**Kick-off memo: driverless floor scrubber for stations**

A regional transport authority is tendering for autonomous commercial floor scrubber-dryers. Its night crews can't cover the concourses any more. The machine must wash and dry hard floors unattended, among late passengers, and stop short of stairs and platform edges.

**Work**
- 65 L of clean water on board; 5 h of work on a charge, at a mean draw of 750 W.
- At least 2,000 m²/h, taken as speed times washed width.
- Ramps of 1:12 between halls, driven with a full tank.
- Wet floors and detergent every night.

**Size**
- Through 900 mm clear doors; no longer than 1,050 mm, for the parking bays; no higher than 1,300 mm.
- At most 220 kg without water, for the authority's tail lifts.

**Dock (already installed)**
- Charging contacts 171 and 221 mm above the floor, 29.2 V at up to 40 A, for 25.6 V packs.
- Water nozzle on the centre line, 592 mm above the floor.
- Dirty water is emptied by staff at a floor drain.

**Tender conditions**
- IEC 60335-2-72 and IEC 63327.
- Cleaners change brushes and squeegee blades without tools.
- Depot fitters reach battery and electronics without a hoist.
- One person can push a dead machine out of the way.

**Volume and money**
- 200 machines a year.
- Works cost of €12,000 each, with no more than €150,000 of tooling in total.

We assemble, weld, machine and test in house. Around us we have foundries, press shops, moulders of plastics and rubber, toolmakers, platers and painters, electronics assemblers, and the usual dealers in motors, batteries and sensors.

The designer's answer:

**What the floor and the ramp ask**

I aim for 200 kg dry, within the limit, and the machine carries 65 kg of water. On a 1:12 ramp, 265 kg pulls back with 217 N, and rolling adds about 50 N. Coverage of 2,000 m²/h at a brisk walk of 1.2 m/s needs 460 mm of washed width. I aim for 540 mm, because overlaps eat some of it.

**Two small brushes, because one doesn't fit**

A single 540 mm disc is simpler, with one motor. But with its guard it must clear the front castor's swing and the tyres. That pushes the drive axle about 135 mm back and makes the machine about 1,090 mm long, over the limit. Two 10 inch discs side by side fit. Their outer tufts flare to meet on the centre line, and wash 540 mm.

The deck's own weight presses them down with about 26 kg. At a friction of 0.5 and a radius of 0.11 m, that takes 255 × 0.5 × 0.11 = 14 N m for both. The two 300 W gearmotors are rated at 11 N m each.

The deck is sand cast in A356. A pattern is cheap at 200 a year, and the casting joins both guards and the motor pad in one piece. It asks for draft and for 10 mm walls that take the threads of the splash skirt's screws.

**Driving 265 kg uphill**

Two driven wheels of 250 mm steer by their difference in speed. With the tools up, the ramp takes (217 + 50) × 0.125 / 2 = 17 N m per wheel. With brushes and squeegee dragging some 70 N more, it is about 21. A gearless hub motor would have to give that by itself at 92 rpm, and gets heavy. I use 250 W motors with 30:1 hollow-shaft gearboxes inboard: 20 N m rated, 40 peak.

The axle is C45, 20 mm, in two 6204 bearings. Suppose all the weight rides on these two wheels, 1,300 N each, doubled at a sill. The tyre's middle stands 22 mm outside the outer bearing's, so 2,600 × 22 = 57 N m, or 73 MPa in bending. C45 yields at about 305; side thrust, notches and fatigue are still to be worked out.

Each motor has a spring brake. A wire leads from it to a twist-lock knob under the tail, so that a dead machine rolls.

**Tools that float over ramps**

Brush deck and squeegee each hang on two parallel arms, 110 mm long, and are raised by a 1,000 N screw actuator. The deck's 26 kg asks for 255 N. A rigidly mounted actuator would hold its tool at one height, and the squeegee would lift off at every crest. So each actuator hangs in a slot and can rise 60 mm. The squeegee's support wheels roll 302 mm behind the axle, so a 1:12 crest drops the floor there by 25 mm. They can follow 27 mm down and 33 mm up. Both lifts share arms, pins, bushes and actuators, which serves the cost.

The squeegee's blades span 780 mm behind the 540 mm track, and swing 12° each way to follow turns. At that angle a wall roller passes about 5 mm from the tyre.

**Water below, dirty water above**

Tanks side by side would shift the weight sideways as water is used. I put the clean tank low, as a saddle round battery and electronics, and the waste tank on top. It hinges at the front seam and opens 70°, so fitters reach the battery and control box. It has to be emptied first. There is no gas strut: a coated wire stay holds it open, but a knock could shut it on a fitter, so it needs a rigid prop that locks.

Injection tools for two tanks of this size would use up the tooling money alone. Rotomoulding in HDPE has cheap tools and gives hollow bodies in one piece. It asks for an even 7 mm wall, outer edges of R 10, roots of R 5 and 2° of draft on the deep cores. Fittings and threaded plugs are HDPE too, and are welded in.

The suction motor lowers the pressure in the waste tank by an estimated 6 kPa. That is 420 N over the 232 × 300 mm mouth alone. A post and two struts hold roof, floor and sides apart. A float ball shuts the air path if the tank overfills.

**A frame from flat plate**

A bolted frame of aluminium profiles needs no welding, but it needs brackets at every joint. Laser-cut S235 brings its holes with it: a 4.76 mm chassis plate on two 6.35 mm rails, welded and powder coated. The skirt, low down in the wet, is stainless 304.

**Energy within the mass limit**

5 h × 750 W is 3,750 Wh. Lead-acid at 35 Wh/kg would weigh 107 kg and take the machine to about 270 kg. A 25.6 V, 150 Ah lithium iron phosphate pack holds 3,840 Wh in 35 kg. Two sprung nickel-plated bronze bars take the dock's current, and yield 12 mm.

**Stopping before the stairs**

At 2 m/s², 1.2 m/s takes 360 mm, and 0.15 s of reaction adds 180. So two time-of-flight sensors under the hood watch the floor 800 mm ahead of the castor. They, the bumper and the front drop sensors are hard-wired to the traction driver. Lidar, depth cameras and ultrasonic sensors, all bought, do the navigation. That leaves people the bumper, which stops the machine only 540 mm after a touch, so the lidar must be a safety-rated scanner, hard-wired too and dearer. Even the smallest are about 80 mm high, and the lidar's slot under the tank is 55. The stop button drops two contactors in series and takes the drive torque away.

**Leads and hoses that move**

The loom crosses the tank's hinge in a slack loop and enters the control box from behind. Welded pipes carry leads through the tanks. Brush leads and water hoses are bowed, so that they stay slack at the foot of the lift. A 38 mm hose lifts dirty water from the squeegee, and a bellows joins it to the tilting tank.

**Building and servicing it**

The frame is welded and coated, then takes castor, water gear, squeegee lift and drives. The lower tank is bolted on, and the deck is hung from below. Battery, control box and the fitted-out upper tank follow, and skirt and squeegee come last.

Brushes hang on magnets. Two hand knobs release the squeegee, and thumb screws hold its blades, which turn to four edges.

**Check against the brief**

- Clean water, 65 L: the full switch is set for it; to be tested by filling. That the waste tank takes it all back is to be tested too.
- 5 h at 750 W: missed with age; new, to be tested. 3,840 / 750 = 5.1 h leaves almost nothing for ageing. With suction and brushes at full rating, 1,000 W, it is 3.8 h. The pack must be 200 Ah: 5,120 × 0.8 / 750 = 5.5 h when aged to 80%, for about 12 kg more.
- 2,000 m²/h: met on the level, 1.2 × 0.54 × 3,600 = 2,330. Missed down a ramp, where the speed cap leaves 0.8 × 0.54 × 3,600 = 1,560. A cap of 1.05 m/s would give 2,040 and stop in 625 mm, if the grip allows.
- Ramps: 17 N m with the tools up is met by the continuous 20; 21 while scrubbing isn't, so the tools must be raised there, or the motors be larger. Grip on a wet ramp is to be tested. The squeegee has 2 mm of travel to spare at a crest, less tolerances and tyre squash, which must be summed; if they use it up, it needs a longer stroke.
- Stairs and platform edges: to be tested. The stop takes 540 mm of the 800 mm in sight on the level, and more down a ramp, which leaves 2 − 0.82 = 1.18 m/s²: 790 mm. So the computer caps speed there at 0.8 m/s, from a metre before the crest that its map shows: 390 mm. The tyres run on freshly wetted floor: its grip must be measured, and the speeds set by it.
- Wet floors and detergent: coatings and seals to be tested.
- Doors: met, 800 mm wide, about 820 over both ends of the squeegee's swing.
- Length: met, 951 mm, about 1,017 with the squeegee swung, over its support wheels.
- Height: met, about 1,170 mm with the lid shut.
- Mass: about 191 kg by estimate, 203 with that pack; to be weighed.
- Dock: contact and nozzle heights met; docking to be tested. Emptying at a floor drain: met, by a 1.1 m hose from an outlet about 630 mm up.
- Both standards, and work among late passengers: missed until the scanner is in; then to be tested.
- Tool-free wear parts: met, by magnets, hand knobs and thumb screws.
- Access without a hoist: missed until the open tank has its prop. The way in is there, with the waste tank emptied.
- Pushing a dead machine: not shown. Rolling takes about 50 N, but stopped brushes left down add 255 × 0.5 = 128, so the tools need a hand lift that latches; gearbox drag to be tested.
- Cost and tooling: not costed; quotes must show both sums. Rotomoulded tanks, the plate frame, the shared lifts and bought drives serve them.

Weak spots stay open, and the authority must still be asked about unwashed edges and turns. The brushes stop 130 mm short of a wall, because the squeegee's rollers stand further out. The tyres limit the swing to 12°, so tight turns can leave water. People could slip on it, so the computer stops water and brushes 1.5 m before such a turn. The rear blade runs 0.7 m behind the brushes' front edge, and dries up on the way; to be tested. That stretch and the turn stay unwashed, unless a later lane crosses them. A snag at a blade's end has nearly eleven times the lever of the swing stop, whose bolt must be sized for that, and tested. With its hose blocked, the waste tank may draw in by an estimated 17 mm. It needs a vacuum relief valve.

Not in the model below yet:
- Prop: it holds up release, until its seats on both tanks, its lock and its place under the shut tank are settled.
- Scanner, larger pack: they hold it up too, until their room in the lower tank is settled, with the 65 L kept.
- Latching hand lift for the tools, relief valve, and software for speed cap and water stop. The cap guards people, so it needs a safety-rated speed monitor.

design.py (build123d, millimetres) builds the pieces and their assembly, and ends with product, the parts list, where each made piece names the folder of its shop programs. Its other words: bodies: what moves as one, the first standing still; joins: how the copies of a body hold; joints: a tree, each at 0 in the pose drawn; stops: copies that meet at the end of a range; loops: pins that close a linkage; couples: gears, screws, belts and cables; rolls: how it runs on the floor; springs: their two ends; cables: drawn only; order: each copy with the way it comes from, and how far; show: about six seconds of the product at work; along: threaded on before the wire is fixed; slings: cloth or cord fast to two bodies; bends: pressed aside as the other moves; yearly: how many are made in a year; spec: the ratings, loads, sizes and flows of such a product; drives: what moves each axis; tools: tool points with their payload. Part 1 of 6:

FILE: design.py
"""Autonomous floor scrubber. x runs from the nose to the tail; the robot's left side is -y."""
import math
from functools import cache

from build123d import *


# ---- Stock
THIN, SHEET, BRACKET, HEAVY, PLATE, THICK, BAR = 1.52, 1.9, 2.28, 3.04, 4.76, 6.35, 7.94
THICK_R = 9  # inner radius of the bends in THICK plate
SIDES = (-1, 1)
UP, DOWN, FORE, AFT, LEFT, RIGHT = (0, 0, 1), (0, 0, -1), (-1, 0, 0), (1, 0, 0), (0, -1, 0), (0, 1, 0)
CLEAR = {3: 3.4, 4: 4.5, 5: 5.5, 6: 6.6, 8: 9, 10: 11}  # ISO 273
PITCH = {3: 0.5, 4: 0.7, 5: 0.8, 6: 1, 8: 1.25, 10: 1.5}
INSERTS = {4: (12, 14), 5: (14, 16), 6: (16, 18), 8: (22, 22)}  # spin-weld plugs of HDPE, each moulded round a blind insert: hole, length
PLUG_FLANGE, PLUG_MELT = 3, 0.4  # a plug's coned flange lies so deep in its countersink; flange and shank come so much oversize, which melts away


def spot(point, normal):
    """A place whose z points out of the work."""
    return Location(Plane(tuple(point), z_dir=tuple(normal)))


def on(plane, points, z=0, flip=False):
    """Places at points of a plane."""
    return [Location(plane) * Pos(u, v, z) * Rot(180 * flip, 0, 0) for u, v in points]


def raised(places, z):
    return [place * Pos(0, 0, z) for place in places]


def under(places, t):
    """The same places on the far side of a wall."""
    return [place * Pos(0, 0, -t) * Rot(180, 0, 0) for place in places]


def grid(xs, ys):
    return [(x, y) for x in xs for y in ys]


def pair(v):
    return (-v, v)


def ring(r, count, first=0):
    return [(r * math.cos(math.radians(first + 360 * k / count)), r * math.sin(math.radians(first + 360 * k / count))) for k in range(count)]


# ---- Tanks. Outlines in x, z: (x, z, corner radius); arcs give a point in the middle of an edge.
WALL, CREASE_R, EDGE_R, ROOT_R = 7, 14, 10, 5  # edges and roots are this round so that the powder lays an even wall on them
INNER_R = 4  # what the powder leaves inside an edge
CORE_DRAFT = 2  # degrees, on the deep cores that the tanks shrink onto
CHASSIS_Z, SLOT_X, SLOT_Z, FENDER_Z, TUNNEL_Y = 277, 244, 332, 181, 236
RIM_Z, SEAM_Z = 665, 668
SEAM_SIDE_Y, SEAM_FACE_Y = 284, 227  # half widths of the side and of the front face at the seam
LOWER_LEAN, LOWER_FACE_LEAN, UPPER_LEAN, UPPER_FACE_LEAN = 3.1, 1.9, 0, 1.5  # degrees
LOWER_FACE = dict(corners=[(12, 60, 30), (848, 60, 30), (754, 800, 30), (49, 800, 30)], arcs={3: (5, 430)})
LOWER_SIDE = dict(corners=[(41, 100, 20), (809, 100, 20), (725, 760, 20), (96, 760, 20)], arcs={3: (51, 430)})
UPPER_FACE = dict(corners=[(11, 540, 30), (744, 540, 30), (789, 965, 40), (478, 1172, 50), (128, 1093, 25)], arcs={3: (281, 1144), 4: (50, 805)})
UPPER_SIDE = dict(corners=[(65, 580, 20), (715, 580, 20), (753, 958, 25), (453, 1133, 40), (184, 1078, 35)], arcs={3: (320, 1113), 4: (108, 822)})
RELIEF = [(69, 316, 187), (1200, 278), (1200, 1335), (850, 1335)]
RELIEF_X, RELIEF_DEPTH, RELIEF_FADE, RELIEF_RAMP = 380, 12, 1 / 80, 5  # deepest at its nose; the ramp (degrees) is as steep as the lean lets out of the mould
EMBOSS, EMBOSS_H = [(180, 702, 22), (501, 1059, 24), (246, 1017, 25)], 8
STEP = [(609, RIM_Z), (643, 750), (900, 642)]  # the seam rises at the rear
GRIP_Y, GRIP_H = 250, 24
HINGE_X, HINGE_Z, HINGE_R, HINGE_D = 43, 643, 22, 10
KNUCKLE_Y0, KNUCKLE_Y1, KNUCKLE_GAP = 126, 187, 4
PORT_Y, PORT_Z, PORT_X = 72, 533, 104
BEZEL_X, BEZEL_Z, BEZEL_BACK = 36, 736, 68
WELL_X, WELL_Y, BAY_X0, BAY_X1, BAY_Y, BAY_Z = 290, 190, 186, 464, 218, 535  # battery well and control bay at their feet
DUCT_Y, UPPER_DUCT_Y, DUCT_H = 42, 36, 38  # dry cable way over the hinge
PAD_X, PAD_Y = 545, 238  # the upper tank rests on two pads
FAN_X, FAN_Y, FAN_Z, FAN_ROOM = 360, 75, 850, 104  # suction motor's pocket
SUMP_X0, SUMP_X1, SUMP_Y, SUMP_DEPTH, SUMP_FALL = 510, 740, 42, 36, 4  # a gutter that falls to the drain and stiffens the waste tank's floor
NICHE_X, NICHE_Y = 728, -151  # room under the waste tank for the clean tank's overflow
POST_X, POST_W, POST_T, STRUT_Z, STRUT_D, STRUT_WALL = 428, 40, 20, 887, 32, 3  # a post and two struts hold the waste tank's roof, floor and sides apart against its vacuum
AXLE_X, WHEEL_R, ARCH_R = 607, 125, 138
SKIRT_Y, SKIRT_END, SKIRT_R = 305, 615, 60


def tilted(x, z, angle):
    """A plane through (x, 0, z) whose normal leans from +Z toward the tail by the angle; its y is the robot's."""
    a = math.radians(angle)
    return Plane((x, 0, z), x_dir=(math.cos(a), 0, -math.sin(a)), z_dir=(math.sin(a), 0, math.cos(a)))


def along_edge(outline, edge, z, turn):
    """The plane of a straight edge of a tank's face outline, with its origin at height z."""
    (x0, z0, _), (x1, z1, _) = outline["corners"][edge:edge + 2]
    return tilted(x0 + (x1 - x0) * (z - z0) / (z1 - z0), z, turn + math.degrees(math.atan2(x1 - x0, z1 - z0)))


def leaning(foot, normal, pull=UP):
    """The plane of a drafted wall, from a point on its foot; its x is level."""
    a, normal, pull = math.radians(CORE_DRAFT), Vector(normal), Vector(pull)
    return Plane(foot, x_dir=AFT if normal.Y else RIGHT, z_dir=normal * math.cos(a) + pull * math.sin(a))


def on_wall(wall, along, z):
    """The place on a drafted wall at a height, and at an x or y along it."""
    return on(wall, [(along, (z - wall.origin.Z) / wall.y_dir.Z)])[0]


def bend_end(lead, r, angle):
    """Where an elbow ends that runs along z for its lead and then turns toward x."""
    return Pos(r, 0, lead) * Rot(0, angle, 0) * Pos(-r, 0, 0)


WELL_SIDE, WELL_FRONT = {s: leaning((0, s * WELL_Y, CHASSIS_Z), (0, -s, 0)) for s in SIDES}, leaning((WELL_X, 0, CHASSIS_Z), AFT)
BAY_LEFT = leaning((0, -BAY_Y, BAY_Z), RIGHT)
POCKET_FRONT, POCKET_BACK = leaning((FAN_X - FAN_ROOM, 0, FAN_Z), AFT, DOWN), leaning((FAN_X + FAN_ROOM, 0, FAN_Z), FORE, DOWN)
SUMP_FLOOR = tilted(SUMP_X1, SEAM_Z - SUMP_DEPTH, 180 + SUMP_FALL)
HOOD_SEAT = tilted(102, 1001, -73.5)
LID_SLOPE = 8
LID_SEAT = tilted(128.5, 1078.5, -LID_SLOPE)
LOWER_BACK, UPPER_BACK, SLOPE = along_edge(LOWER_FACE, 1, 470, 90), along_edge(UPPER_FACE, 1, 800, 90), along_edge(UPPER_FACE, 2, 1062, 90)
LAMP_SEAT = {s: Plane((35, s * 262, 480), x_dir=(0.606, s * 0.795, 0), z_dir=(-0.795, s * 0.606, 0.1)) for s in SIDES}
HOOD_W, HOOD_H, HOOD_D, HOOD_NOSE_W, HOOD_NOSE, HOOD_T = 344, 105, 74, 264, (15, 25), 2.7
HOOD_GAP, HOOD_GASKET_T, HOOD_GASKET_W = 2, 3, 7.5  # the foam under its rim is squeezed by a third
LID_L, LID_Y, TONGUE_L, TONGUE_Y, LID_T, SEAL_H = 290, 198, 342, 130, 4.8, 4
LID_PIVOT, LID_ROD_D, LID_HOLE_D = (332, 24), 6, 6.3  # along and above the seat
LID_FRAME_W, LID_FRAME_T, LID_SEAL_W, LID_PLAY = 16, 5, 12, 5.5  # the flat under the lid's rim, its seal, and the room beside its tongue
MOUTH = (44, 276, 150)  # the waste tank's opening, along its seat: from, to, half width
LAMP = [(16, -108, 4), (16, 116, 4), (-26, 40, 250), (-26, -72, 110), (4, -108, 4)]
LAMP_SCREWS, LENS_H, LENS_MARGIN = [(8, -98), (8, 86)], 7, 1.5
GASKET_T, GASKET = 2.5, 2  # rubber sheet, free and squeezed
CONSOLE_L, CONSOLE_W, CONSOLE_H, CONSOLE_TILT, CONSOLE_FLANGE, CONSOLE_T = 185, 310, 18, 2, 14, 2.6
CONSOLE_GAP, CONSOLE_GASKET_T = 2.7, 4  # the soft closed-cell foam under its flange is squeezed by a third
GRIP_RAIL, GRIP_RAIL_Y, GRIP_RAIL_W = [(-153, 0), (22, 0), (21.5, 8, 5), (-41, 15, 200), (-150, 21, 8)], -190, 30  # one hand rail, on the left

# ---- Frame but for the top of its plate
UNDER_Z, CHASSIS_END = CHASSIS_Z - PLATE, 790
RAIL_Y = 200
NOSE_X, NOTCH_W = 2, 14  # plate, rails and castor bridge reach to the skirt, and back the safety edge
RAIL = [(NOSE_X, 96), (193, 96), (210, 148, 15), (515, 148, 15), (560, 68, 20), (668, 68, 20), (668, UNDER_Z), (NOSE_X, UNDER_Z)]
RAIL_WINDOWS = [(110, 215, 60), (220, 190, 22), (270, 210, 60), (455, 205, 70)]  # x, z, diameter; the small one lets a lift pin in
CROSS_X, CASTOR_X, CASTOR_Z, CASTOR_TRAIL, CASTOR_R = 658, 95, 100, 25, 37.5
MOTOR_WINDOW, ACTUATOR_WINDOW = (294, 418, 62, 192), (-24, 67)
RELEASE_X, RELEASE_Y, RELEASE_Z, RELEASE_L, RELEASE_PULL = 776, 70, 250, 34, 20  # a knob under the tail frees each brake, so that a dead machine can be pushed
RELEASE_WIRE, LEVER_Z, LEVER_T = 3, -147, 4  # a straight wire turns the lever on each brake; knob and motor both stand on the frame, which takes the pull

# ---- Skirt and what it carries
SKIRT_Z, SKIRT_CUT = 88, [(179, 109), (202, 134)]
PANEL_Y, PANEL_Z0, PANEL_Z1 = 195, 138, 253
POD_W, POD_H, POD_D, POD_T, POD_STUD = 90, 58, 16, 2.5, (44, 28)
SIDE_POD_X, SIDE_POD_Z, FRONT_POD_Y, FRONT_POD_Z = (173, 384), 215, 146, 198
CONTACT_Z, CONTACT_W, CONTACT_NOSE, CONTACT_SPAN, BLOCK_T = (171, 221), 11, 16, 56, 10
BLOCK_TRAVEL, GUIDE_D, BLOCK_SPRING = 12, 7, (0.9, 12, 5, 30, 22)  # the bars give way behind the safety edge; springs: wire, outside, coils, free, fitted
BUMPER_Z, BUMPER_H, BUMPER_D, BUMPER_END = 100, 28, 16, 173
GUARD_X, GUARD_L, GUARD_Z, GUARD_Y, DROP_Y = 112, 96, 74, 317, 262
CLIFF_Y, CLIFF_EAR, CLIFF_H, CLIFF_WINDOW = 80, 17, 18, 10  # two sensors under the hood see the floor 800 ahead of the castor
REAR_DROP_X, REAR_DROP_Y, REAR_DROP_EAR = 772, 205, 4  # two more hang under the tail, and see the floor 165 behind the drive wheels
REAR_POD = (-50, 138)  # two ultrasonic sensors look back from the rear cover, above the hoses
LIDAR_X = 48

# ---- Drive: z runs outward from the rail's inner face
TYRE_Z0, TYRE_Z1, RIM_R = 42, 112, 73
SHAFT_D, KEY_W, KEY_L, KEY_DEPTH, KEY_FIT = 20, 6, 25, 3.5, 0.01  # DIN 6885 A 6 x 6
KEYWAY_R = SHAFT_D / 2 + 2.8
BEARING_D, BEARING_W, BEARING_Z, BEARING_PLAY = 47, 14, (12, 48), 0.2  # 6204, one from each end of the housing against a land between them
PILOT_Z, CIRCLIP_GROOVE = THICK + 4, (19, 1.3)  # the gearbox only centres itself in the bore; DIN 471 20
SLEEVE_D, SEAL_Z, HOUSING_END = 28, 64, 71  # lip seal 28 x 47 x 7
HUB_Z0, HUB_Z1, DISC_Z, RIM_Z0, RIM_Z1 = 76, 106, 98, 44, 110
HOUSING_D, FLANGE_D, FLANGE_T, FLANGE_BOLTS = 62, 100, 10, ring(40, 4, 45)
SPOKE_WINDOW = [(31, 88), (50, 78), (60, 52), (60, 28), (60, 2), (46, 6), (36, 42)]  # radius, angle
MOTOR_OFFSET, MOTOR_ANGLE, GEAR_T, GEAR_R = 76, 41, 55, 48
CAP_D, CAP_T, CAP_SEAT_R = 28, 5, 15

# ---- Both lifts share arms, brackets, pins and actuators
ARM_L, ARM_W, ARM_R, ARM_Z, FORK_W, PIN_D = 110, 80, 14, (135, 190), 85, 10
DECK_PIVOT, SQUEEGEE_PIVOT = 220, 625
ROD_Z, FLOAT, ACTUATOR_L, STROKE, EYE_W = 236, 60, 210, 65, 18  # each actuator hangs in a slot of its tower, and can rise in it by FLOAT
FOOT_Z, FOOT_BOLTS, SWING_X, STOP_X, SWING_D = 105, grid((-28, 2), pair(22)), -32, 4, 16
BUSH_D, BUSH_FLANGE, PIN_HOLE, LEAD_IN = 14, 2.2, PIN_D + 0.2, 1.6

# ---- Brush deck, drawn 20 above the floor
BRUSH_X, BRUSH_Y, BRUSH_LIFT, BRUSH_R = 360, 135, 20, 127  # two 10 inch discs
DECK_R, DECK_T, DECK_H, DECK_WALL, DECK_PARTING = 154, 17, 39, 10, FOOT_Z - 8  # the deck's own weight presses the brushes down with 26 kg
BAND_Z, BAND_H, BAND_T, BAND_ANGLE, SPLASH_T = 76, 16, 1.21, 141, 3
BRUSH_TOP, BRUSH_HUB = 73, (58, 66, 81, 90)  # hub: spigot's end, bore's start, flange's top, neck's top
PIN_SEAT, MAGNET_SEAT, MAGNET_H = 7.97, 25.4 * 19 / 32, 8
BRUSH_BOLTS, DRIVE_PINS, MAGNETS, NOZZLE = grid(pair(45), pair(45)), ring(43, 3, 60), ring(43, 3), (68, 100)

# ---- Squeegee, drawn 14 above the floor
SQUEEGEE_LIFT, BLADE_TOP, BLADE_Y, WALL_Y = 14, 80, 390, 362
FRONT_X, FRONT_R, REAR_X, REAR_R = 872, 707, 922, 564  # the walls' outer faces
FRONT_BLADE_T, REAR_BLADE_T, FRONT_STRAP, REAR_STRAP, WALL_Z, BEAM_Z = 3, 4, (38, 64), (33, 63), 38, 90
STRAP_Z, CLINCH_HOLE = (SQUEEGEE_LIFT + BLADE_TOP) / 2, 6.4  # the holes lie midway, so that a blade can be turned to all four of its edges
BLADE_NUT_M, BLADE_NUT_L = 8, 7.5  # stainless inserts for the thumb screws, screwed into the walls from outside
FRONT_SCREW_ANGLES, REAR_SCREW_ANGLES = [9 * k for k in range(-3, 4)], [11.5 * k for k in range(-3, 4)]
ROLLER, ROLLER_R, ROLLER_H = (786, 354), 46, 21
SUPPORT, SUPPORT_BOLTS, SUPPORT_TRAIL, SUPPORT_R = (883, 342), [(839, 262), (828, 285)], 26, 25
BLADE_FOLD, SUPPORT_GAP, PLUG_ANGLE, PLUG_T = 4, 3, 27.9, 10  # the blades reach BLADE_FOLD below the wheels; each stem can be screwed up by SUPPORT_GAP, or down
SUPPORT_AXLE_Z = SQUEEGEE_LIFT + BLADE_FOLD + SUPPORT_R - BEAM_Z
KNOB, STUB_X, SWING = (891, 90), 897, 12  # the tyres limit the swing; the blades still cover the brushes' track on a turn of 300 radius
HOSE_D, HOSE_WALL, SQUEEGEE_STUB_L = 38, 1.5, 40

# ---- Power, control and water
BATTERY_X, BATTERY_L, BATTERY_W, BATTERY_H, TIE_Y = 563, 190, 330, 240, 178
BATTERY_Z = CHASSIS_Z + SHEET
BOX_X0, BOX_X1, BOX_Y, BOX_H = 192, 458, 212, HEAVY + 100
BOX_FLOOR = BAY_Z + HEAVY
BOX_ENTRY, ENTRY_D, EAR_T = (336, 160), 56, 3.6
BOX_SEAL_T, BOX_SEAL_W, BOX_LIP, BOX_LIP_PLAY, BOX_WASHER_T = 4, 10, 10, 3, 1.2
BOX_TOP = BAY_Z + BOX_H  # the lid's underside, on its pillars
BOX_RIM = BOX_TOP - 2.7  # squeezes the lid's gasket by a third
# Leads by their diameters. Single cores of 16, 10 and 4 mm2; a twin of 4 mm2; three phases of 2.5 mm2 with encoder and brake; screened, control and sensor leads
CORE_16, CORE_10, CORE_4, TWIN_4, HYBRID, DATA, CONTROL, SIGNAL, FINE = 8, 7, 5, 9, 11, 6, 5, 4, 3
# Each lead passes a gland of the box in a hole of its own size. In the floor: eight on a ring and one in the middle. In the rear wall: two rows, each lead with its y
FLOOR_LANES = ring(16, 8) + [(0, 0)]
FLOOR_LEADS = {-1: {0: TWIN_4, **dict.fromkeys((1, 2, 3, 4, 5, 7), SIGNAL), 6: HYBRID, 8: DATA}, 1: {0: TWIN_4, **dict.fromkeys((2, 4, 7), SIGNAL), 3: CORE_10, 5: CONTROL, 6: HYBRID, 8: CORE_10}}
GLAND_W, GLAND_H, GLAND_Z, LOOM_Z, POWER_Z = 112, 36, 601, 609, 594
LOOM_LEADS = {"suction plus": (-29, CORE_4), "suction minus": (-23, CORE_4), "stop button": (-16, DATA), "screen": (-8, DATA), "key": (0, DATA), "waste full": (7, SIGNAL),
              "left cliff": (15, FINE), "hood camera": (20, CONTROL), "right cliff": (25, FINE), "front camera": (32, CONTROL)}
POWER_LEADS = {"battery minus": (-44, CORE_16), "left rear": (-28, CONTROL), "battery data": (-12, SIGNAL), "squeegee lift": (-2, CONTROL), "plug switch": (6, FINE),
               "charge minus": (13, CORE_10), "charge plus": (22, CORE_10), "right rear": (32, CONTROL), "battery plus": (44, CORE_16)}
UNITS = {"computer": (254, -122, 100, 130, 38), "converter": (243, 0, 70, 56, 28), "traction": (408, -122, 80, 130, 36), "brush": (408, 133, 80, 104, 32),
         "suction": (335, -72, 48, 84, 30), "fuses": (335, 50, 48, 110, 30), "contactor": (410, -35, 72, 42, 48), "second contactor": (410, 9, 72, 42, 48),
         "charge": (410, 56, 72, 42, 34)}  # x, y, length, width, height
BOARD_AT, BOARD_L, BOARD_W, BOARD_T, BOARD_POST = (253, 122), 130, 96, 1.6, 12 - HEAVY
BOARD_HOLES = grid((5 - BOARD_L / 2, 0, BOARD_L / 2 - 5), pair(BOARD_W / 2 - 5))
EDGE_ROW, END_ROW = BOARD_W / 2 - 6.5, BOARD_L / 2 - 6.5
SOCKETS = {"24 V in": (-58, 24), "CAN": (END_ROW, 27), "dock voltage": (END_ROW - 1, 13), "lamps": (END_ROW, -4), "rear": (END_ROW, -22),
           **{name: (x, EDGE_ROW) for name, x in (("bumper", -48), ("cliff sensors", -31), ("drive permit", -12.5), ("drop sensors", 16), ("ultrasonic sensors", 33), ("level switches", 47))},
           **{name: (x, -EDGE_ROW) for name, x in (("stop button", -49), ("contactors", -35), ("valve", -21), ("pump", -10), ("deck lift", 23), ("squeegee lift", 44))}}
WATER_X, WATER_Z, PUMP_Y, VALVE_Y = 442, 299, 5, -112
STRAINER_X, STRAINER_Y, FEED_Z, LEAD_D = 712, 150, UNDER_Z - WATER_Z + CHASSIS_Z, 26  # the strainer hangs under the tail, where a hand reaches its bowl
PIPE_X, PIPE_Y, PIPE_ANGLE, PIPE_L = 640, -94, 36, 471
COUPLING_H, COUPLING_GAP, COLLAR_D, COLLAR_H, LID_SEAL_T = 58, 40, 57, 12, 6  # the bellows, free and fitted, follow the tank's floor as the suction lifts it
FLANGE_Z = SEAM_Z - GASKET - HEAVY
BRIDGE_X0, BRIDGE_X1, BRIDGE_Z, BRIDGE_DROP = 596, 674, FLANGE_Z - COUPLING_GAP, 36
FAN_GASKET, FAN_H, FAN_TURN, FAN_MOTOR_R = 5, 62, 80, 45
BAFFLE_Z, BAFFLE_T, COOLING_Y = 722, 12, 22  # a baffle parts the cooling intake below from its outlet above, which a pipe of its own leads to the tail
FAN_BOLTS, HORN_Y, HORN_Z, HORN_L = ring(86, 3, FAN_TURN), 52, -FAN_GASKET - FAN_H / 2, 86  # the motor blows out through a tangential horn
STANDPIPE_D, STANDPIPE_WALL, STANDPIPE_Z, STANDPIPE_TOP = 50, 3, FAN_Z - 3, 1040
CAGE_D, CAGE_OFFSET, CAGE_SLOT, BALL_D, BALL_Z, SEAT_D, SEAT_Z = 80, 75, 18, 60, 942, 36, 1030  # 25 L/s through so long a cage lift the ball with a tenth of its weight
CAGE_FOOT = BALL_Z - BALL_D / 2 - 3
STAY_X, STAY_Y, STAY_Z, STAY_D, STAY_LEG = 425, -170, 646, 4, 189  # taut with the tank open, just past its balance; slack, it lies on the control box's lid
STAY_PITCH, STAY_PLATE_W = 50, 30  # a plate shares its pull among three plugs
FLAP_X, FLAP_Z, FLAP_Y, FLAP_H, FLAP_DEPTH, FLAP_PIN_D, FLAP_PIN_L = 26, 622, 60, 55, 6, 3, 144
SHELL, DRAFT = 3, math.tan(math.radians(0.7))  # wall and draft of the injection mouldings
# Fittings of HDPE are welded into the tanks. Barbs: hole in the tank, hose's bore. Sockets for what screws in: thread and hole
BARBS = {"solution": (20, 12), "overflow": (30, 25), "drain": (40, 38)}
LEVEL_M, REFILL_M, PORT_PITCH, PORT_FLANGE = 20, 32, 1.5, 4
PORT_HOLE, PORT_WASHER_T, PORT_SEAT = {LEVEL_M: 30, REFILL_M: 40}, 2, PORT_FLANGE + 1.6  # each washer is squeezed by a fifth
FEED_HOSE_D, BRUSH_HOSE_D, OVERFLOW_HOSE_D, WIDE_HOSE_D = 16, 10, 31, HOSE_D + 6
FULL_Z, OVERFLOW_X, OVERFLOW_Z, OVERFLOW_FALL, OVERFLOW_BEND, OVERFLOW_LEAD_D = 624, 662, 708, 50, (8, 24, 90), 44  # full at 65 L; elbows: lead, radius, angle
FILLER_D, FILLER_BEND, FILLER_L, FILLER_RISE, DRAIN_BEND = 63, (9, 40, 90), 95, 42, (8, 30, 65)
FILLER_PITCH, FILLER_THREAD, INLET_BEND = 3, 14, (2, 45, 75)

# ---- Places: z points out of the work
TANK_BOLTS = [spot((x, s * y, CHASSIS_Z), DOWN) for x, y in ((300, 255), (440, 255), (745, 216)) for s in SIDES]
BOX_BOLTS = [spot((x, y, BAY_Z), UP) for x, y in grid((213, 258), pair(42))]
COVER_BOLTS = on(LOWER_BACK, grid((-85, 150), pair(216.5)))
BRIDGE_BOLTS = [on_wall(WELL_SIDE[s], x, BRIDGE_Z - 22) for x in (BRIDGE_X0 + 15, BRIDGE_X1 - 15) for s in SIDES]
PORT_BOLTS = [spot((88, y, PORT_Z), UP) for y in pair(35)]
LAMP_BOLTS = [place for s in SIDES for place in on(LAMP_SEAT[s], [(u, -s * v) for u, v in LAMP_SCREWS])]
OVERFLOW = on_wall(WELL_SIDE[-1], OVERFLOW_X, OVERFLOW_Z) * Rot(0, 0, OVERFLOW_FALL)  # vents the clean tank from the peak of its step; its lip lies 73 above the full level
FILLER = on_wall(WELL_SIDE[1], 718, 568) * Rot(0, 0, FILLER_RISE)  # rises through the rear cover, for a hose, a can or detergent
OUTLET, REFILL = spot((797, TUNNEL_Y, FEED_Z), LEFT), spot((PORT_X, 0, 592), FORE)
LOWER_DRAINS = [spot((780, y, FENDER_Z), DOWN) for y in pair(270)]  # in the floor of each fender, the clean tank's lowest places
LEVEL_PORTS = [on_wall(WELL_SIDE[-1], 442, 345), on_wall(WELL_SIDE[-1], 505, FULL_Z), spot((FAN_X - 70, FAN_Y - 70, FAN_Z), DOWN)]  # clean low, clean full, waste full
WIDE_PORTS = [REFILL, *LOWER_DRAINS]
LEVEL_SWITCHES = raised(LEVEL_PORTS, PORT_SEAT)
HOOD_BOLTS, BEZEL_BOLTS = on(HOOD_SEAT, grid((8,), pair(90))), [spot((BEZEL_BACK, y, 699), FORE) for y in pair(53)]
CONSOLE_HOLES = grid(pair((CONSOLE_L + CONSOLE_FLANGE) / 2), (0, *pair(125))) + grid((0,), pair((CONSOLE_W + CONSOLE_FLANGE) / 2))  # along the middle of its flange
CONSOLE_SEAT = SLOPE.shift_origin(SLOPE.from_local_coords((8, 0, 0)))
CONSOLE_BOLTS = on(CONSOLE_SEAT, CONSOLE_HOLES)
GRIP_HOLES = (-126, -45)
GRIP_BOLTS = on(SLOPE, grid(GRIP_HOLES, (GRIP_RAIL_Y,)))
PIPE_HOLES, PIPE_FLANGE = grid(pair(52), pair(35)), (62, 45)  # the flange's half sizes
PIPE_BOLTS = [spot((PIPE_X + x, PIPE_Y + y, SEAM_Z), DOWN) for x, y in PIPE_HOLES]
FAN_PLACES = [spot((FAN_X + x, FAN_Y + y, FAN_Z), DOWN) for x, y in FAN_BOLTS]
STAY_BOLTS = [on_wall(BAY_LEFT, STAY_X, STAY_Z), *[spot((STAY_X + x, STAY_Y, SEAM_Z), DOWN) for x in (0, *pair(STAY_PITCH))]]
STAY_EYES = [STAY_BOLTS[0], STAY_BOLTS[1] * Pos(0, 0, PLATE)]
UPPER_DRAIN = on(SUMP_FLOOR, [(38, 0)])[0] * Rot(0, 0, 180)
HOLDER, CUFF_STAND = on(UPPER_BACK, [(-105, 185)])[0], 40  # holds the drain hose's mouth above the full level
HOLDER_BOLTS = [HOLDER * Pos(x, 0, 0) for x in pair(24)]
CHARGE_SOCKET = on(LOWER_BACK, [(-95, 58)], THIN)[0]
CHARGE_BOLTS = [CHARGE_SOCKET * Pos(x, 0, 0) for x in pair(30)]
EXHAUST_AXIS, COOLING_AXIS = [Axis((FAN_X + HORN_L + 8, y, FAN_Z + HORN_Z), UPPER_BACK.z_dir) for y in (FAN_Y + HORN_Y, COOLING_Y)]  # both fall toward the tail
EXHAUST, COOLING = [Location(UPPER_BACK.shift_origin(UPPER_BACK.intersect(axis))) for axis in (EXHAUST_AXIS, COOLING_AXIS)]
EXHAUST_BOLTS = [EXHAUST * Pos(x, 0, 0) for x in pair(39)]
CONSOLE_ROOM, CONSOLE_ROOM_LEAN = SLOPE.offset(-40), 15  # its rear wall leans, so that the powder finds no sharp ridge
CLEAT_X, CLEAT_Y, CONDUIT_WALL, CONSOLE_CONDUIT_Y, CAMERA_CONDUIT_Y = 225, 58, 2, 72, LOOM_LEADS["hood camera"][0]
CLEAT_BOLTS = [spot((CLEAT_X, y, SEAM_Z), DOWN) for y in pair(CLEAT_Y)]
CONSOLE_MOUTH = on(CONSOLE_ROOM, [(0, CONSOLE_CONDUIT_Y)])[0]
# Pipes welded through the tanks keep the cables dry, and lead the exhaust hose and the cooling air out: diameter, how far the mouth stands proud, and for each copy its mouth and its far end
CONDUITS = {"Lamp conduit": (16, 0, [(on(LAMP_SEAT[s], [(-6, s * 40)])[0], on_wall(WELL_FRONT, s * 130, 440)) for s in SIDES]),
            "Camera conduit": (20, 0, [(on(HOOD_SEAT, [(34, CAMERA_CONDUIT_Y)])[0], on_wall(POCKET_FRONT, CAMERA_CONDUIT_Y, 800))]),
            "Console conduit": (25, 10, [(CONSOLE_MOUTH, spot(POCKET_BACK.intersect(Axis(CONSOLE_MOUTH)), POCKET_BACK.z_dir))]),
            "Exhaust conduit": (50, 0, [(mouth, spot(POCKET_BACK.intersect(axis), POCKET_BACK.z_dir)) for mouth, axis in ((EXHAUST, EXHAUST_AXIS), (COOLING, COOLING_AXIS))])}


def slant(place, way):
    """Degrees between a way and the normal of the wall that it crosses."""
    angle = Plane(place).z_dir.get_angle(way)
    return min(angle, 180 - angle)


def conduit_places(name):
    """At each mouth; z runs along the pipe, and x lies in the plane of its mitre."""
    ways = [(mouth, (end.position - mouth.position).normalized(), -Plane(mouth).z_dir) for mouth, end in CONDUITS[name][2]]
    return [Location(Plane(mouth.position, x_dir=inward - way * inward.dot(way) if slant(mouth, way) > 1 else RIGHT, z_dir=way)) for mouth, way, inward in ways]


def conduit_sizes(name):
    """Diameter, start, end and mitre. The far end stands clear of its wall all round, for the weld."""
    d, proud, [(mouth, end), *_] = CONDUITS[name]
    way = end.position - mouth.position
    return d, -proud, math.ceil(way.length + d / 2 * math.tan(math.radians(slant(end, way))) + 5), round(slant(mouth, way), 1)


def conduit_holes(*names):
    holes = []
    for d, _, copies in map(CONDUITS.get, names):
        for here, there in [ends for mouth, end in copies for ends in ((mouth, end), (end, mouth))]:
            out = (here.position - there.position).normalized()
            a = math.radians(slant(here, out))
            lead = d / 2 * math.tan(a) + 1
            holes.append((spot(here.position + out * lead, out), d, 2 * lead + WALL / math.cos(a) + 0.3 * d))
    return holes


def piped(name, k, x, y, *along):
    """Points in a lane of a conduit; a negative distance counts from its far end outward."""
    return [(conduit_places(name)[k] * Pos(x, y, z if z >= 0 else conduit_sizes(name)[2] - z)).position for z in along]


# The leads' lanes in the two conduits, and where each then drops through the baffle
CAMERA_LANES = {name: (0, CAMERA_CONDUIT_Y - LOOM_LEADS[name][0]) for name in ("left cliff", "hood camera", "right cliff")}
CONSOLE_LANES = {"screen": (0, -5), "stop button": (4.5, 3), "key": (-4.5, 3)}
CAMERA_DROP = piped("Camera conduit", 0, 0, 0, -30)[0]
CONSOLE_DROP = CONSOLE_MOUTH * Pos(0, 0, -22 - conduit_sizes("Console conduit")[2])
PIPE_WAY = Vector(-math.sin(math.radians(PIPE_ANGLE)), 0, math.cos(math.radians(PIPE_ANGLE)))
PIPE = Location(Plane((PIPE_X, PIPE_Y, FLANGE_Z), x_dir=PIPE_WAY.cross(Vector(LEFT)), z_dir=PIPE_WAY))
LID_PIN = LID_SEAT.from_local_coords((LID_PIVOT[0], 0, LID_PIVOT[1]))
HINGE_ROD, LID_ROD, ROD_CHAMFER = (-210, 247), (-152, 222), 0.5
# One spring pin across each rod, shut in both ways; the rod is driven until its hole shows in the gap, wherever the mouldings put that. Diameter, y
HINGE_KEEPER, LID_KEEPER = (2, KNUCKLE_Y1 + KNUCKLE_GAP / 2), (1.5, TONGUE_Y + LID_PLAY - 1.6)
HINGE_DRILL, LID_ROD_DRILL = 9.9, 5.9  # a drive fit for the rods
HINGE_PULLER, LID_PULLER = (5, 12), (3, 8)  # a screw in the outer end draws each rod again: thread, depth
LOWER_INSERTS = {8: TANK_BOLTS, 6: STAY_BOLTS[:1], 5: BOX_BOLTS + COVER_BOLTS + BRIDGE_BOLTS + PORT_BOLTS, 4: LAMP_BOLTS}
UPPER_INSERTS = {6: FAN_PLACES + STAY_BOLTS[1:] + GRIP_BOLTS, 5: HOOD_BOLTS + BEZEL_BOLTS + CONSOLE_BOLTS + PIPE_BOLTS + HOLDER_BOLTS + EXHAUST_BOLTS + CLEAT_BOLTS}
LOWER_PORTS = [(OUTLET, BARBS["solution"][0]), (OVERFLOW, BARBS["overflow"][0]), (FILLER, FILLER_D), *[(p, PORT_HOLE[REFILL_M]) for p in WIDE_PORTS], *[(p, PORT_HOLE[LEVEL_M]) for p in LEVEL_PORTS[:2]]]
UPPER_PORTS = [(UPPER_DRAIN, BARBS["drain"][0]), (LEVEL_PORTS[2], PORT_HOLE[LEVEL_M]), (spot((FAN_X, FAN_Y, FAN_Z), DOWN), STANDPIPE_D)]


def wall_holes(inserts, ports):
    holes = [(p, INSERTS[m][0], PLUG_FLANGE) for m, places in inserts.items() for p in places] + [(p, d, 0) for p, d in ports]
    return [(p, d, WALL + 0.3 * d + 1, sink) for p, d, sink in holes]


# Holes drilled in the tanks: place, diameter, depth to the drill's point, depth of a countersink
LOWER_HOLES = wall_holes(LOWER_INSERTS, LOWER_PORTS) + conduit_holes("Lamp conduit") + [
    *[(spot((HINGE_X, y, HINGE_Z), RIGHT), HINGE_DRILL, depth) for y, depth in ((260, 75), (KNUCKLE_Y0, 58), (-PORT_Y, 58), (-KNUCKLE_Y1, 18))]]
UPPER_HOLES = wall_holes(UPPER_INSERTS, UPPER_PORTS) + conduit_holes("Camera conduit", "Console conduit", "Exhaust conduit") + [
    (PIPE * Pos(0, 0, -12) * Rot(180, 0, 0), HOSE_D + 2, 56), *[(spot((HINGE_X, s * KNUCKLE_Y1, HINGE_Z), (0, s, 0)), BUSH_D, KNUCKLE_Y1 - KNUCKLE_Y0 + 5) for s in SIDES],
    *[(spot((LID_PIN.X, y, LID_PIN.Z), RIGHT), LID_ROD_DRILL, depth) for y, depth in ((LID_ROD[1], WALL + 5), (TONGUE_Y + 18, 16), (-TONGUE_Y, 18))]]
AXLES = [Location(Plane((AXLE_X, s * RAIL_Y, WHEEL_R), x_dir=(-math.cos(math.radians(MOTOR_ANGLE)), 0, math.sin(math.radians(MOTOR_ANGLE))), z_dir=(0, s, 0))) for s in SIDES]
DRIVE_BOLTS = [axle * Pos(x, y, THICK + FLANGE_T) for axle in AXLES for x, y in FLANGE_BOLTS]
CASTOR_BOLTS = [spot((CASTOR_X + x, y, CASTOR_Z), DOWN) for x, y in grid(pair(38), pair(29))]
LIDAR_BOLTS = [spot((LIDAR_X + x, y, CHASSIS_Z), UP) for x, y in grid(pair(26), pair(26))]
LIDAR_LEAD, OVERFLOW_LEAD = Pos(LIDAR_X + 62, 0, CHASSIS_Z), Pos(OVERFLOW_X + 60, -158, CHASSIS_Z)
CROSS_LEADS = [spot((CROSS_X, y, z), FORE) for y, z in [(STRAINER_Y, FEED_Z), *grid(pair(RELEASE_Y), (RELEASE_Z,))]]  # the feed hose and the brakes' release wires
RELEASES = [Location(Plane((RELEASE_X, y, RELEASE_Z), x_dir=UP, z_dir=AFT)) for y in pair(RELEASE_Y)]
MOTOR_AXES = [axle * Pos(MOTOR_OFFSET, 0, LEVER_Z) for axle in AXLES]
LEVER_SWING = math.degrees(math.atan2(RELEASE_PULL / 2, RELEASE_Z - MOTOR_AXES[0].position.Z))  # to each side of upright
LEVER_R = RELEASE_PULL / 2 / math.sin(math.radians(LEVER_SWING))
LEVERS = [Location(Plane(axis.position, x_dir=Vector(UP).rotate(Axis.Y, -LEVER_SWING), z_dir=(0, s, 0))) for s, axis in zip(SIDES, MOTOR_AXES)]
LEVER_EYE = RELEASE_Y - RAIL_Y - LEVER_Z
STRAINER, PUMP, VALVE = Pos(STRAINER_X, STRAINER_Y, UNDER_Z) * Rot(180, 0, 90), Pos(WATER_X, PUMP_Y, CHASSIS_Z), Pos(WATER_X, VALVE_Y, CHASSIS_Z)
WATER_BOLTS = [unit * Pos(d * 13, d * reach, 0) for unit, reach in ((STRAINER, 26), (PUMP, 52), (VALVE, 32)) for d in SIDES]
TIE_RODS = [Pos(BATTERY_X, y, CHASSIS_Z) for y in pair(TIE_Y)]
SKIRT_BOLTS = [spot((x, s * SKIRT_Y, 261), (0, s, 0)) for x in (315, 556) for s in SIDES] + [spot((0, y, 178), FORE) for y in pair(232)]
SKIRT_TABS = [Location(Plane((x, s * (SKIRT_Y - SHEET), 261), x_dir=UP, z_dir=(0, -s, 0))) for x in (315, 556) for s in SIDES]
NOSE_TABS = [Location(Plane((SHEET, s * 232, 178), x_dir=(0, -s, 0), z_dir=AFT)) for s in SIDES]
SIDE_PODS = [Location(Plane((x, s * (SKIRT_Y - SHEET), SIDE_POD_Z), x_dir=(s, 0, 0), z_dir=(0, -s, 0))) for x in SIDE_POD_X for s in SIDES]
FRONT_PODS = [Location(Plane((2 * SHEET, y, FRONT_POD_Z), x_dir=RIGHT, z_dir=AFT)) for y in pair(FRONT_POD_Y)]
REAR_PODS = [place * Rot(0, 0, 90) for place in on(LOWER_BACK, grid(REAR_POD[:1], pair(REAR_POD[1])), flip=True)]
PODS = SIDE_PODS + FRONT_PODS + REAR_PODS
POD_STUDS, COVER_STUDS = [[pod * Pos(d * POD_STUD[0], d * POD_STUD[1], 0) for pod in pods for d in SIDES] for pods in (SIDE_PODS + FRONT_PODS, REAR_PODS)]
PANEL_STUDS = [spot((SHEET, y, z), AFT) for y, z in grid(pair(70), (PANEL_Z0 - 8, PANEL_Z1 + 8))]
BLOCK_STUDS = [spot((2 * SHEET, y, sum(CONTACT_Z) / 2), AFT) for y in pair(45)]
CONTACT_BOLTS = [spot((2 * SHEET + BLOCK_T, y, z), AFT) for z in CONTACT_Z for y in pair(CONTACT_SPAN + 15)]
BUMPER_BOLTS = [spot((SHEET, y, BUMPER_Z), AFT) for y in (-150, 0, 150)] + [spot((130, s * (SKIRT_Y - SHEET), BUMPER_Z), (0, -s, 0)) for s in SIDES]
BUMPER_LEAD = spot((SHEET, -110, BUMPER_Z + 4), AFT)
GUARDS = [Pos(GUARD_X, 0, 0) * Rot(0, 0, 90 - 90 * s) for s in SIDES]
GUARD_BOLTS = [guard * spot((x, RAIL_Y + THICK, 111), RIGHT) for guard in GUARDS for x in pair(36)]
DROP_SENSORS = [guard * Pos(0, DROP_Y, GUARD_Z + PLATE) for guard in GUARDS]
REAR_DROP_SENSORS = [Pos(REAR_DROP_X, y, UNDER_Z) * Rot(180, 0, 0) for y in pair(REAR_DROP_Y)]
REAR_DROP_BOLTS = [sensor * Pos(0, y, 0) for sensor in REAR_DROP_SENSORS for y in pair(CLIFF_EAR)]
LIFTS = [Pos(x, 0, 0) for x in (DECK_PIVOT, SQUEEGEE_PIVOT)]
CARRIERS = [lift * Pos(ARM_L, 0, 0) for lift in LIFTS]
ACTUATORS = [carrier * Pos(0, 0, ROD_Z + ACTUATOR_L) * Rot(0, 0, 180 * k) for k, carrier in enumerate(CARRIERS)]
LIFT_PINS = [lift * spot((x, -FORK_W / 2 - THICK, z), LEFT) for lift in LIFTS for x, z in (*grid((0, ARM_L), ARM_Z), (ARM_L, ROD_Z), (ARM_L, ROD_Z + ACTUATOR_L))]
ARM_BUSHES = [lift * spot((x, s * ARM_W / 2, z), (0, s, 0)) for lift in LIFTS for z in ARM_Z for x in (0, ARM_L) for s in SIDES]
SPACERS = [carrier * spot((0, s * EYE_W / 2, z), (0, s, 0)) for carrier in CARRIERS for z in (ROD_Z, ROD_Z + ACTUATOR_L) for s in SIDES]
BRUSHES = [Pos(BRUSH_X, s * BRUSH_Y, 0) * Rot(0, 0, 90 * s) for s in SIDES]
BAND_PLACES = [Rot(0, 0, 45 * k) * spot((DECK_R - 0.5, 0, BAND_Z), AFT) for k in range(-3, 4)]
NOZZLES = [Pos(BRUSH_X + NOZZLE[0], y, FOOT_Z - 2) for y in pair(NOZZLE[1])]
SWING_AXIS, SWING_STOP = CARRIERS[1] * Pos(SWING_X, 0, 0), CARRIERS[1] * Pos(STOP_X, 0, FOOT_Z)
FRONT_ARC, REAR_ARC = Pos(FRONT_X - FRONT_R, 0, 0), Pos(REAR_X - REAR_R, 0, 0)
FRONT_PLACES = [Rot(0, 0, a) * spot((FRONT_R, 0, STRAP_Z), FORE) for a in FRONT_SCREW_ANGLES]
REAR_PLACES = [Rot(0, 0, a) * spot((REAR_R, 0, STRAP_Z), AFT) for a in REAR_SCREW_ANGLES]
ROLLERS, SUPPORTS, KNOBS = [[Pos(x, s * y, BEAM_Z) for s in SIDES] for x, y in (ROLLER, SUPPORT, KNOB)]
END_PLUGS = [FRONT_ARC * Rot(0, 0, s * PLUG_ANGLE) * Pos(FRONT_R + THICK - 1.3, 0, BEAM_Z - BAR) * Rot(0, 0, s * 4.7) * Rot(0, 90, 0) for s in SIDES]
SUPPORT_PLACES = [Pos(x, s * y, BEAM_Z) for s in SIDES for x, y in SUPPORT_BOLTS]
UNIT_AT = {name: Pos(x, y, BOX_FLOOR) for name, (x, y, *_) in UNITS.items()}
UNIT_BOLTS = [UNIT_AT[name] * Pos(d * (l / 2 - 5), d * (w / 2 - 5), 0) for name, (_, _, l, w, _) in UNITS.items() for d in SIDES]
BOARD = Pos(*BOARD_AT, BOX_FLOOR + BOARD_POST) * Rot(0, 0, 90)
BOARD_POSTS = [BOARD * Pos(x, y, -BOARD_POST) for x, y in BOARD_HOLES]
PILLARS = [Pos(x, y, BOX_FLOOR) for x, y in grid((BOX_X0 + 16, BOX_X1 - 16), pair(BOX_Y - 16))]
BOX_GLANDS = [Pos(BOX_ENTRY[0], y, BOX_FLOOR) for y in pair(BOX_ENTRY[1])] + [Location(Plane.YZ) * Pos(0, GLAND_Z, BOX_X1)]
CHIN_ANGLE = math.degrees(math.atan2(HOOD_H / 2 - HOOD_NOSE[1], HOOD_D))
CHIN = tilted(-(HOOD_H / 2 + HOOD_NOSE[1]) / 2, HOOD_D / 2, CHIN_ANGLE - 90)  # the hood's underside, in its seat's frame
CHIN_HOLES, CAMERA_HOLES = [(14, -108), (14, 108), (-14, -122), (-14, 122)], grid((0,), pair(49))
CAMERA_EAR = 3.4
CLIFF_POINTS = grid((0,), pair(CLIFF_Y))
EAR_HOLES = CAMERA_HOLES + [(x, y + ear) for x, y in CLIFF_POINTS for ear in pair(CLIFF_EAR)]
CONSOLE_FACE = tilted(0, CONSOLE_H, CONSOLE_TILT)
SCREEN, SCREEN_L, SCREEN_W, STOP_BUTTON, KEY_SWITCH = (0, -25), 140, 210, (36, 112), (-36, 112)
SCREEN_PICTURE, SCREEN_CASE = (108, 172), (122, 192)  # 8 inch, 16:10; the case holds a panel of 115 x 184
BUTTON_SEAT = 0.05  # the formed sheet may be this much thicker under a button's collar
BUTTON_D = 22.5  # IEC 60947-5-1, 22 mm


# ---- Modelling aids
def block(x0, x1, y0, y1, z0, z1):
    (x0, x1), (y0, y1), (z0, z1) = sorted((x0, x1)), sorted((y0, y1)), sorted((z0, z1))
    return Solid.make_box(x1 - x0, y1 - y0, z1 - z0, Plane((x0, y0, z0)))


def rod(d, start, way, length):
    return Solid.make_cylinder(d / 2, length, Plane(tuple(start), z_dir=tuple(way)))


def cut(*solids):
    add(list(solids), mode=Mode.SUBTRACT)


def drill(places, d, depth, above=0):
    cut(*[rod(d, (0, 0, above), DOWN, depth + above).moved(place) for place in places])

def outline(corners, grow=0, plane=Plane.XY):
    """A face from anticlockwise corners (u, v, radius), offset outward by grow."""
    points, ends = [Vector(c[0], c[1]) for c in corners], []
    for k, (point, corner) in enumerate(zip(points, corners)):
        a, b = (point - points[k - 1]).normalized(), (points[(k + 1) % len(points)] - point).normalized()
        turn = math.atan2(a.cross(b).Z, a.dot(b))
        out = Vector(a.Y + b.Y, -a.X - b.X).normalized()
        point, r = point + out * (grow / math.cos(turn / 2)), corner[2] if len(corner) > 2 else 0
        r = max(r + grow * math.copysign(1, turn), 0) if r else 0
        leg = r * math.tan(abs(turn) / 2)
        ends.append((point - a * leg, point - out * math.copysign(r / math.cos(turn / 2) - r, turn), point + b * leg, r))
    edges = []
    for (start, middle, end, r), following in zip(ends, ends[1:] + ends[:1]):
        edges += [Edge.make_three_point_arc(start, middle, end)] if r > 0.01 else []
        edges += [Edge.make_line(end, following[0])] if (following[0] - end).length > 1e-6 else []
    return Face(Wire(edges)).moved(Location(plane))


def oblong(u0, u1, v0, v1, r=0):
    return [(u0, v0, r), (u1, v0, r), (u1, v1, r), (u0, v1, r)]


def mirrored(half):
    """Corners on the -v side, completed by their mirror images."""
    return half + [(c[0], -c[1], *c[2:]) for c in half[::-1] if c[1]]


def prism(corners, z0, z1, grow=0, plane=Plane.XY):
    return Solid.extrude(outline(corners, grow, plane.offset(z0)), plane.z_dir * (z1 - z0))


def tapered(corners, z0, z1, grow=0, plane=Plane.XY, draft=DRAFT):
    """A prism that narrows from z0 to z1."""
    return ruled(outline(corners, grow, plane.offset(z0)), outline(corners, grow - draft * abs(z1 - z0), plane.offset(z1)))


def cone(d, z0, z1, draft=DRAFT):
    """A pin or boss about Z that narrows from z0 to z1."""
    return Solid.make_cone(d / 2, d / 2 - draft * abs(z1 - z0), abs(z1 - z0), Plane((0, 0, z0), z_dir=(0, 0, z1 - z0)))


def across(corners, y0, y1, grow=0):
    """A side outline in x, z, carried across the robot."""
    return prism(corners, -max(y0, y1), -min(y0, y1), grow, Plane.XZ)


def ruled(*faces):
    return Solid.make_loft([face.outer_wire() for face in faces], ruled=True)


def rim_edges(solid, normal):
    """The edges of the two end faces of a prism."""
    ends = solid.faces().filter_by(GeomType.PLANE).filter_by(lambda f: abs(f.normal_at().dot(Vector(normal))) > 0.999)
    return [edge for face in ends for edge in face.edges()]


def recess(corners, z0, z1, r, w=0, plane=Plane.XY, grow=0):
    """A round-edged body that a mould leaves empty; w further out lies the inside of the moulding's wall."""
    solid = prism(corners, z0 - w, z1 + w, grow + w, plane)
    return solid.fillet(r + w, rim_edges(solid, plane.z_dir))


def side_recess(corners, y0, y1, r, w=0):
    return recess(corners, -max(y0, y1), -min(y0, y1), r, w, Plane.XZ)


def room(x0, x1, y0, y1, z0, z1, r, w=0, corner=None):
    return recess(oblong(x0, x1, min(y0, y1), max(y0, y1), corner or r + 2), z0, z1, r, w)


def drafted(corners, foot, start, end, grow=0):
    """An upright body that has its outline at the height of its foot, and widens from start to end."""
    way, solid = math.copysign(1, end - start), prism(corners, min(start, end), max(start, end), grow)
    return solid.draft([f for f in solid.faces() if abs(f.normal_at().Z) < 0.1], Plane((0, 0, foot), z_dir=(0, 0, way)), -CORE_DRAFT)


def pocket(corners, floor, mouth, r, w):
    """The room of a deep core, with a round edge at its floor."""
    solid = drafted(corners, floor, floor - math.copysign(w, mouth - floor), mouth, w)
    return solid.fillet(r + w, solid.faces().sort_by(Axis.Z)[0 if mouth > floor else -1].edges())


def revolved(points):
    """A solid of revolution about Z from (r, z) corners, with a radius where one is given."""
    return Solid.revolve(outline(points, plane=Plane.XZ), 360, Axis.Z)


def tube(d, bore, z0, z1):
    return revolved(oblong(bore / 2, d / 2, z0, z1))


def strip(path, t, r):
    """Corners of a bent sheet's section: one face follows the path, the sheet lies to its left; r is the inner radius."""
    points, near, far = [Vector(p[0], p[1]) for p in path], [], []
    for k, point in enumerate(points):
        a, b = [(points[j + 1] - points[j]).normalized() for j in (max(k - 1, 0), min(k, len(points) - 2))]
        turn, inner = math.atan2(a.cross(b).Z, a.dot(b)), path[k][2] if len(path[k]) > 2 else r
        radii = (0, 0) if abs(turn) < 1e-6 else (inner + t, inner) if turn > 0 else (inner, inner + t)
        other = point + Vector(-a.Y - b.Y, a.X + b.X).normalized() * (t / math.cos(turn / 2))
        near.append((point.X, point.Y, radii[0]))
        far.append((other.X, other.Y, radii[1]))
    return near + far[::-1]


def lengthwise(corners, x0, x1):
    """An outline in y, z, carried along the robot."""
    return prism(corners, x0, x1, 0, Plane.YZ)


def slot(length, width, u=0, v=0):
    return oblong(u - length / 2, u + length / 2, v - width / 2, v + width / 2, min(length, width) / 2)


def hoop(r0, r1, half_angle, z0, z1):
    """A rolled strip about Z, even about +X."""
    return Solid.revolve(outline(oblong(r0, r1, z0, z1), plane=Plane.XZ), 2 * half_angle, Axis.Z).rotate(Axis.Z, -half_angle)


def oval(length, width, z0, z1, x=0, y=0):
    return Solid.extrude(Face(Wire(Edge.make_ellipse(length / 2, width / 2, Plane((x, y, z0))))), (0, 0, z1 - z0))


def elbow(d, start, bend, run):
    """A round body along z from its start, through a bend (lead, radius, angle), and straight on."""
    lead, r, angle = bend
    return [rod(d, (0, 0, start), UP, lead - start), Solid.revolve(Face(Wire.make_circle(d / 2, Plane.XY.offset(lead))), angle, Axis((r, 0, lead), RIGHT)), rod(d, (0, 0, 0), UP, run).moved(bend_end(*bend))]


def hexagon(across_flats, z0, z1):
    return prism(ring(across_flats / math.sqrt(3), 6), z0, z1)


def keyseat(z):
    """For a key about height z on the +X side of a 20 shaft."""
    return prism(slot(KEY_W, KEY_L, 0, z), SHAFT_D / 2 - KEY_DEPTH, SHAFT_D / 2 - KEY_DEPTH + KEY_W, 0, Plane.YZ)


def hub_keyway(z0, z1):
    return block(0, KEYWAY_R, -KEY_W / 2, KEY_W / 2, z0, z1)


# ---- The skin: both tanks are rotomoulded. Each body is given at a depth w under its outer face.
def flank(y, lean):
    """A plane on the left side that passes the seam at half width y and leans in toward the top; u is x, v is z."""
    a = math.radians(lean)
    up = Vector(0, math.sin(a), math.cos(a))
    return Plane(Vector(0, -y, SEAM_Z) - up * SEAM_Z, x_dir=AFT, z_dir=(0, -math.cos(a), math.sin(a)))


def contour(shape, inset, y, lean):
    """The side view of a tank's face or side, drawn on its flank."""
    stretch = lambda p: Vector(p[0], SEAM_Z + (p[1] - SEAM_Z) / math.cos(math.radians(lean)))
    points = [stretch(c) for c in shape["corners"]]
    face = Face(Wire([Edge.make_three_point_arc(a, stretch(shape["arcs"][k]), b) if k in shape["arcs"] else Edge.make_line(a, b)
                      for k, (a, b) in enumerate(zip(points, points[1:] + points[:1]))]))
    for point, corner in zip(points, shape["corners"]):
        face = face.fillet_2d(corner[2], [face.vertices().sort_by_distance(point)[0]])
    edges = face.outer_wire().order_edges()
    first = edges.index(edges.sort_by(Axis.Y)[0])
    edges = [*edges[first:], *edges[:first]]
    hand = math.copysign(inset, (edges[0] % 0).X)
    rows = [[e @ t + Vector(-(e % t).Y, (e % t).X) * hand for t in (0, 0.5, 1)] for e in edges]
    wire = Wire([Edge.make_line(a, c) if e.geom_type == GeomType.LINE else Edge.make_three_point_arc(a, b, c) for e, (a, b, c) in zip(edges, rows)])
    return wire.moved(Location(flank(y, lean)))


def hull(face, side, face_lean, side_lean, w):
    """Curved front and top, a flat back, a wide bevel all round, and two sides with their swept relief."""
    wires = [contour(side, 0.55 * w, SEAM_SIDE_Y - w, side_lean), contour(face, w, SEAM_FACE_Y - 0.3 * w, face_lean)]
    solid = Solid.make_loft(wires + [wire.mirror(Plane.XZ) for wire in wires[::-1]], ruled=True)
    solid = solid.fillet(CREASE_R - w, [e for e in solid.edges() if abs((e @ 0).Y - (e @ 1).Y) < 40])
    (x, z, _), (x1, z1), *_, (x2, z2) = RELIEF  # its nose stays blunt until the edges are rounded
    blunt = [(x + 0.3 * (x2 - x), z + 0.3 * (z2 - z)), (x + 0.34 * (x1 - x), z + 0.34 * (z1 - z)), *RELIEF[1:]]
    return solid.cut(*reliefs(blunt, side_lean, w)).solid()


def reliefs(corners, lean, w):
    plane = flank(SEAM_SIDE_Y - w, lean)
    solid = prism(corners, -RELIEF_DEPTH - 2, 1, 0, plane)
    solid = solid.draft([f for f in solid.faces() if abs(f.normal_at().dot(plane.z_dir)) < 0.1], plane, RELIEF_RAMP - 90)
    solid = solid.split(Plane(plane.from_local_coords((RELIEF_X, 0, -RELIEF_DEPTH)), z_dir=plane.z_dir - plane.x_dir * RELIEF_FADE))
    return solid, solid.mirror(Plane.XZ)


@cache
def rounded(core, w):
    """A core that is too small by the radius of its edges, grown to the depth w."""
    r = INNER_R if w else EDGE_R
    faces = core(w + r).offset_3d(None, r).faces()
    return Solid(Shell(faces.sort_by(lambda f: (f.geom_type != GeomType.PLANE, -f.area))))  # sewn flats first, the same on every run


def lamp_outline(side):
    """The lens as its seat sees it."""
    return LAMP if side < 0 else [(u, -v, r) for u, v, r in LAMP[::-1]]


def lower_core(w):
    front = HINGE_X - HINGE_R
    below_seam = [(-50, FENDER_Z), (STEP[2][0], FENDER_Z), STEP[2], (*STEP[1], 10), (*STEP[0], 6), (front, RIM_Z, HINGE_R), (front, HINGE_Z - 3), (-50, HINGE_Z - 3)]
    arch = [(-100, 0), (AXLE_X + ARCH_R, 0), (AXLE_X + ARCH_R, WHEEL_R + ARCH_R, ARCH_R), (-100, WHEEL_R + ARCH_R)]
    with BuildPart() as tank:
        add(hull(LOWER_FACE, LOWER_SIDE, LOWER_FACE_LEAN, LOWER_LEAN, w))
        add(across(below_seam, -400, 400, -w), mode=Mode.INTERSECT)
        cut(side_recess(oblong(-100, SLOT_X, 0, SLOT_Z, 6), -400, 400, 3, w))  # lidar slot
        cut(side_recess(oblong(-100, SKIRT_END + 3, 0, CHASSIS_Z, ROOT_R), -400, 400, 1, w))
        cut(side_recess(arch, -400, 400, 3, w))
        cut(room(0, 950, -TUNNEL_Y, TUNNEL_Y, 0, CHASSIS_Z, ROOT_R, w))  # tunnel between the fenders
        cut(drafted(oblong(WELL_X, 950, *pair(WELL_Y), 15), CHASSIS_Z, 100, 900, w))
        cut(pocket(oblong(BAY_X0, BAY_X1, *pair(BAY_Y), 7), BAY_Z, 900, ROOT_R, w))
        cut(room(0, 300, -DUCT_Y, DUCT_Y, RIM_Z - DUCT_H, 900, 6, w))
        cut(room(-50, PORT_X, -PORT_Y - 1, PORT_Y + 1, PORT_Z, 900, ROOT_R, w))
        for s in SIDES:
            cut(room(-50, HINGE_X + HINGE_R + 5, s * (KNUCKLE_Y0 - KNUCKLE_GAP), s * (KNUCKLE_Y1 + KNUCKLE_GAP), HINGE_Z - HINGE_R - 4, 900, ROOT_R, w))
            cut(recess(lamp_outline(s), 0, 30, ROOT_R, w, LAMP_SEAT[s], ROOT_R + LENS_MARGIN))
    return tank.part.solid()


@cache
def lower_skin(w):
    with BuildPart() as tank:
        add(rounded(lower_core, w))
        cut(*reliefs(RELIEF, LOWER_LEAN, w))
        for y in pair(PAD_Y):
            add(ruled(*[outline(oblong(PAD_X - 35, PAD_X + 35, y - 10, y + 10, 8), g - w / 7, Plane.XY.offset(z - w)) for g, z in ((14, RIM_Z - 1), (0, SEAM_Z))]))
    return tank.part.solid()
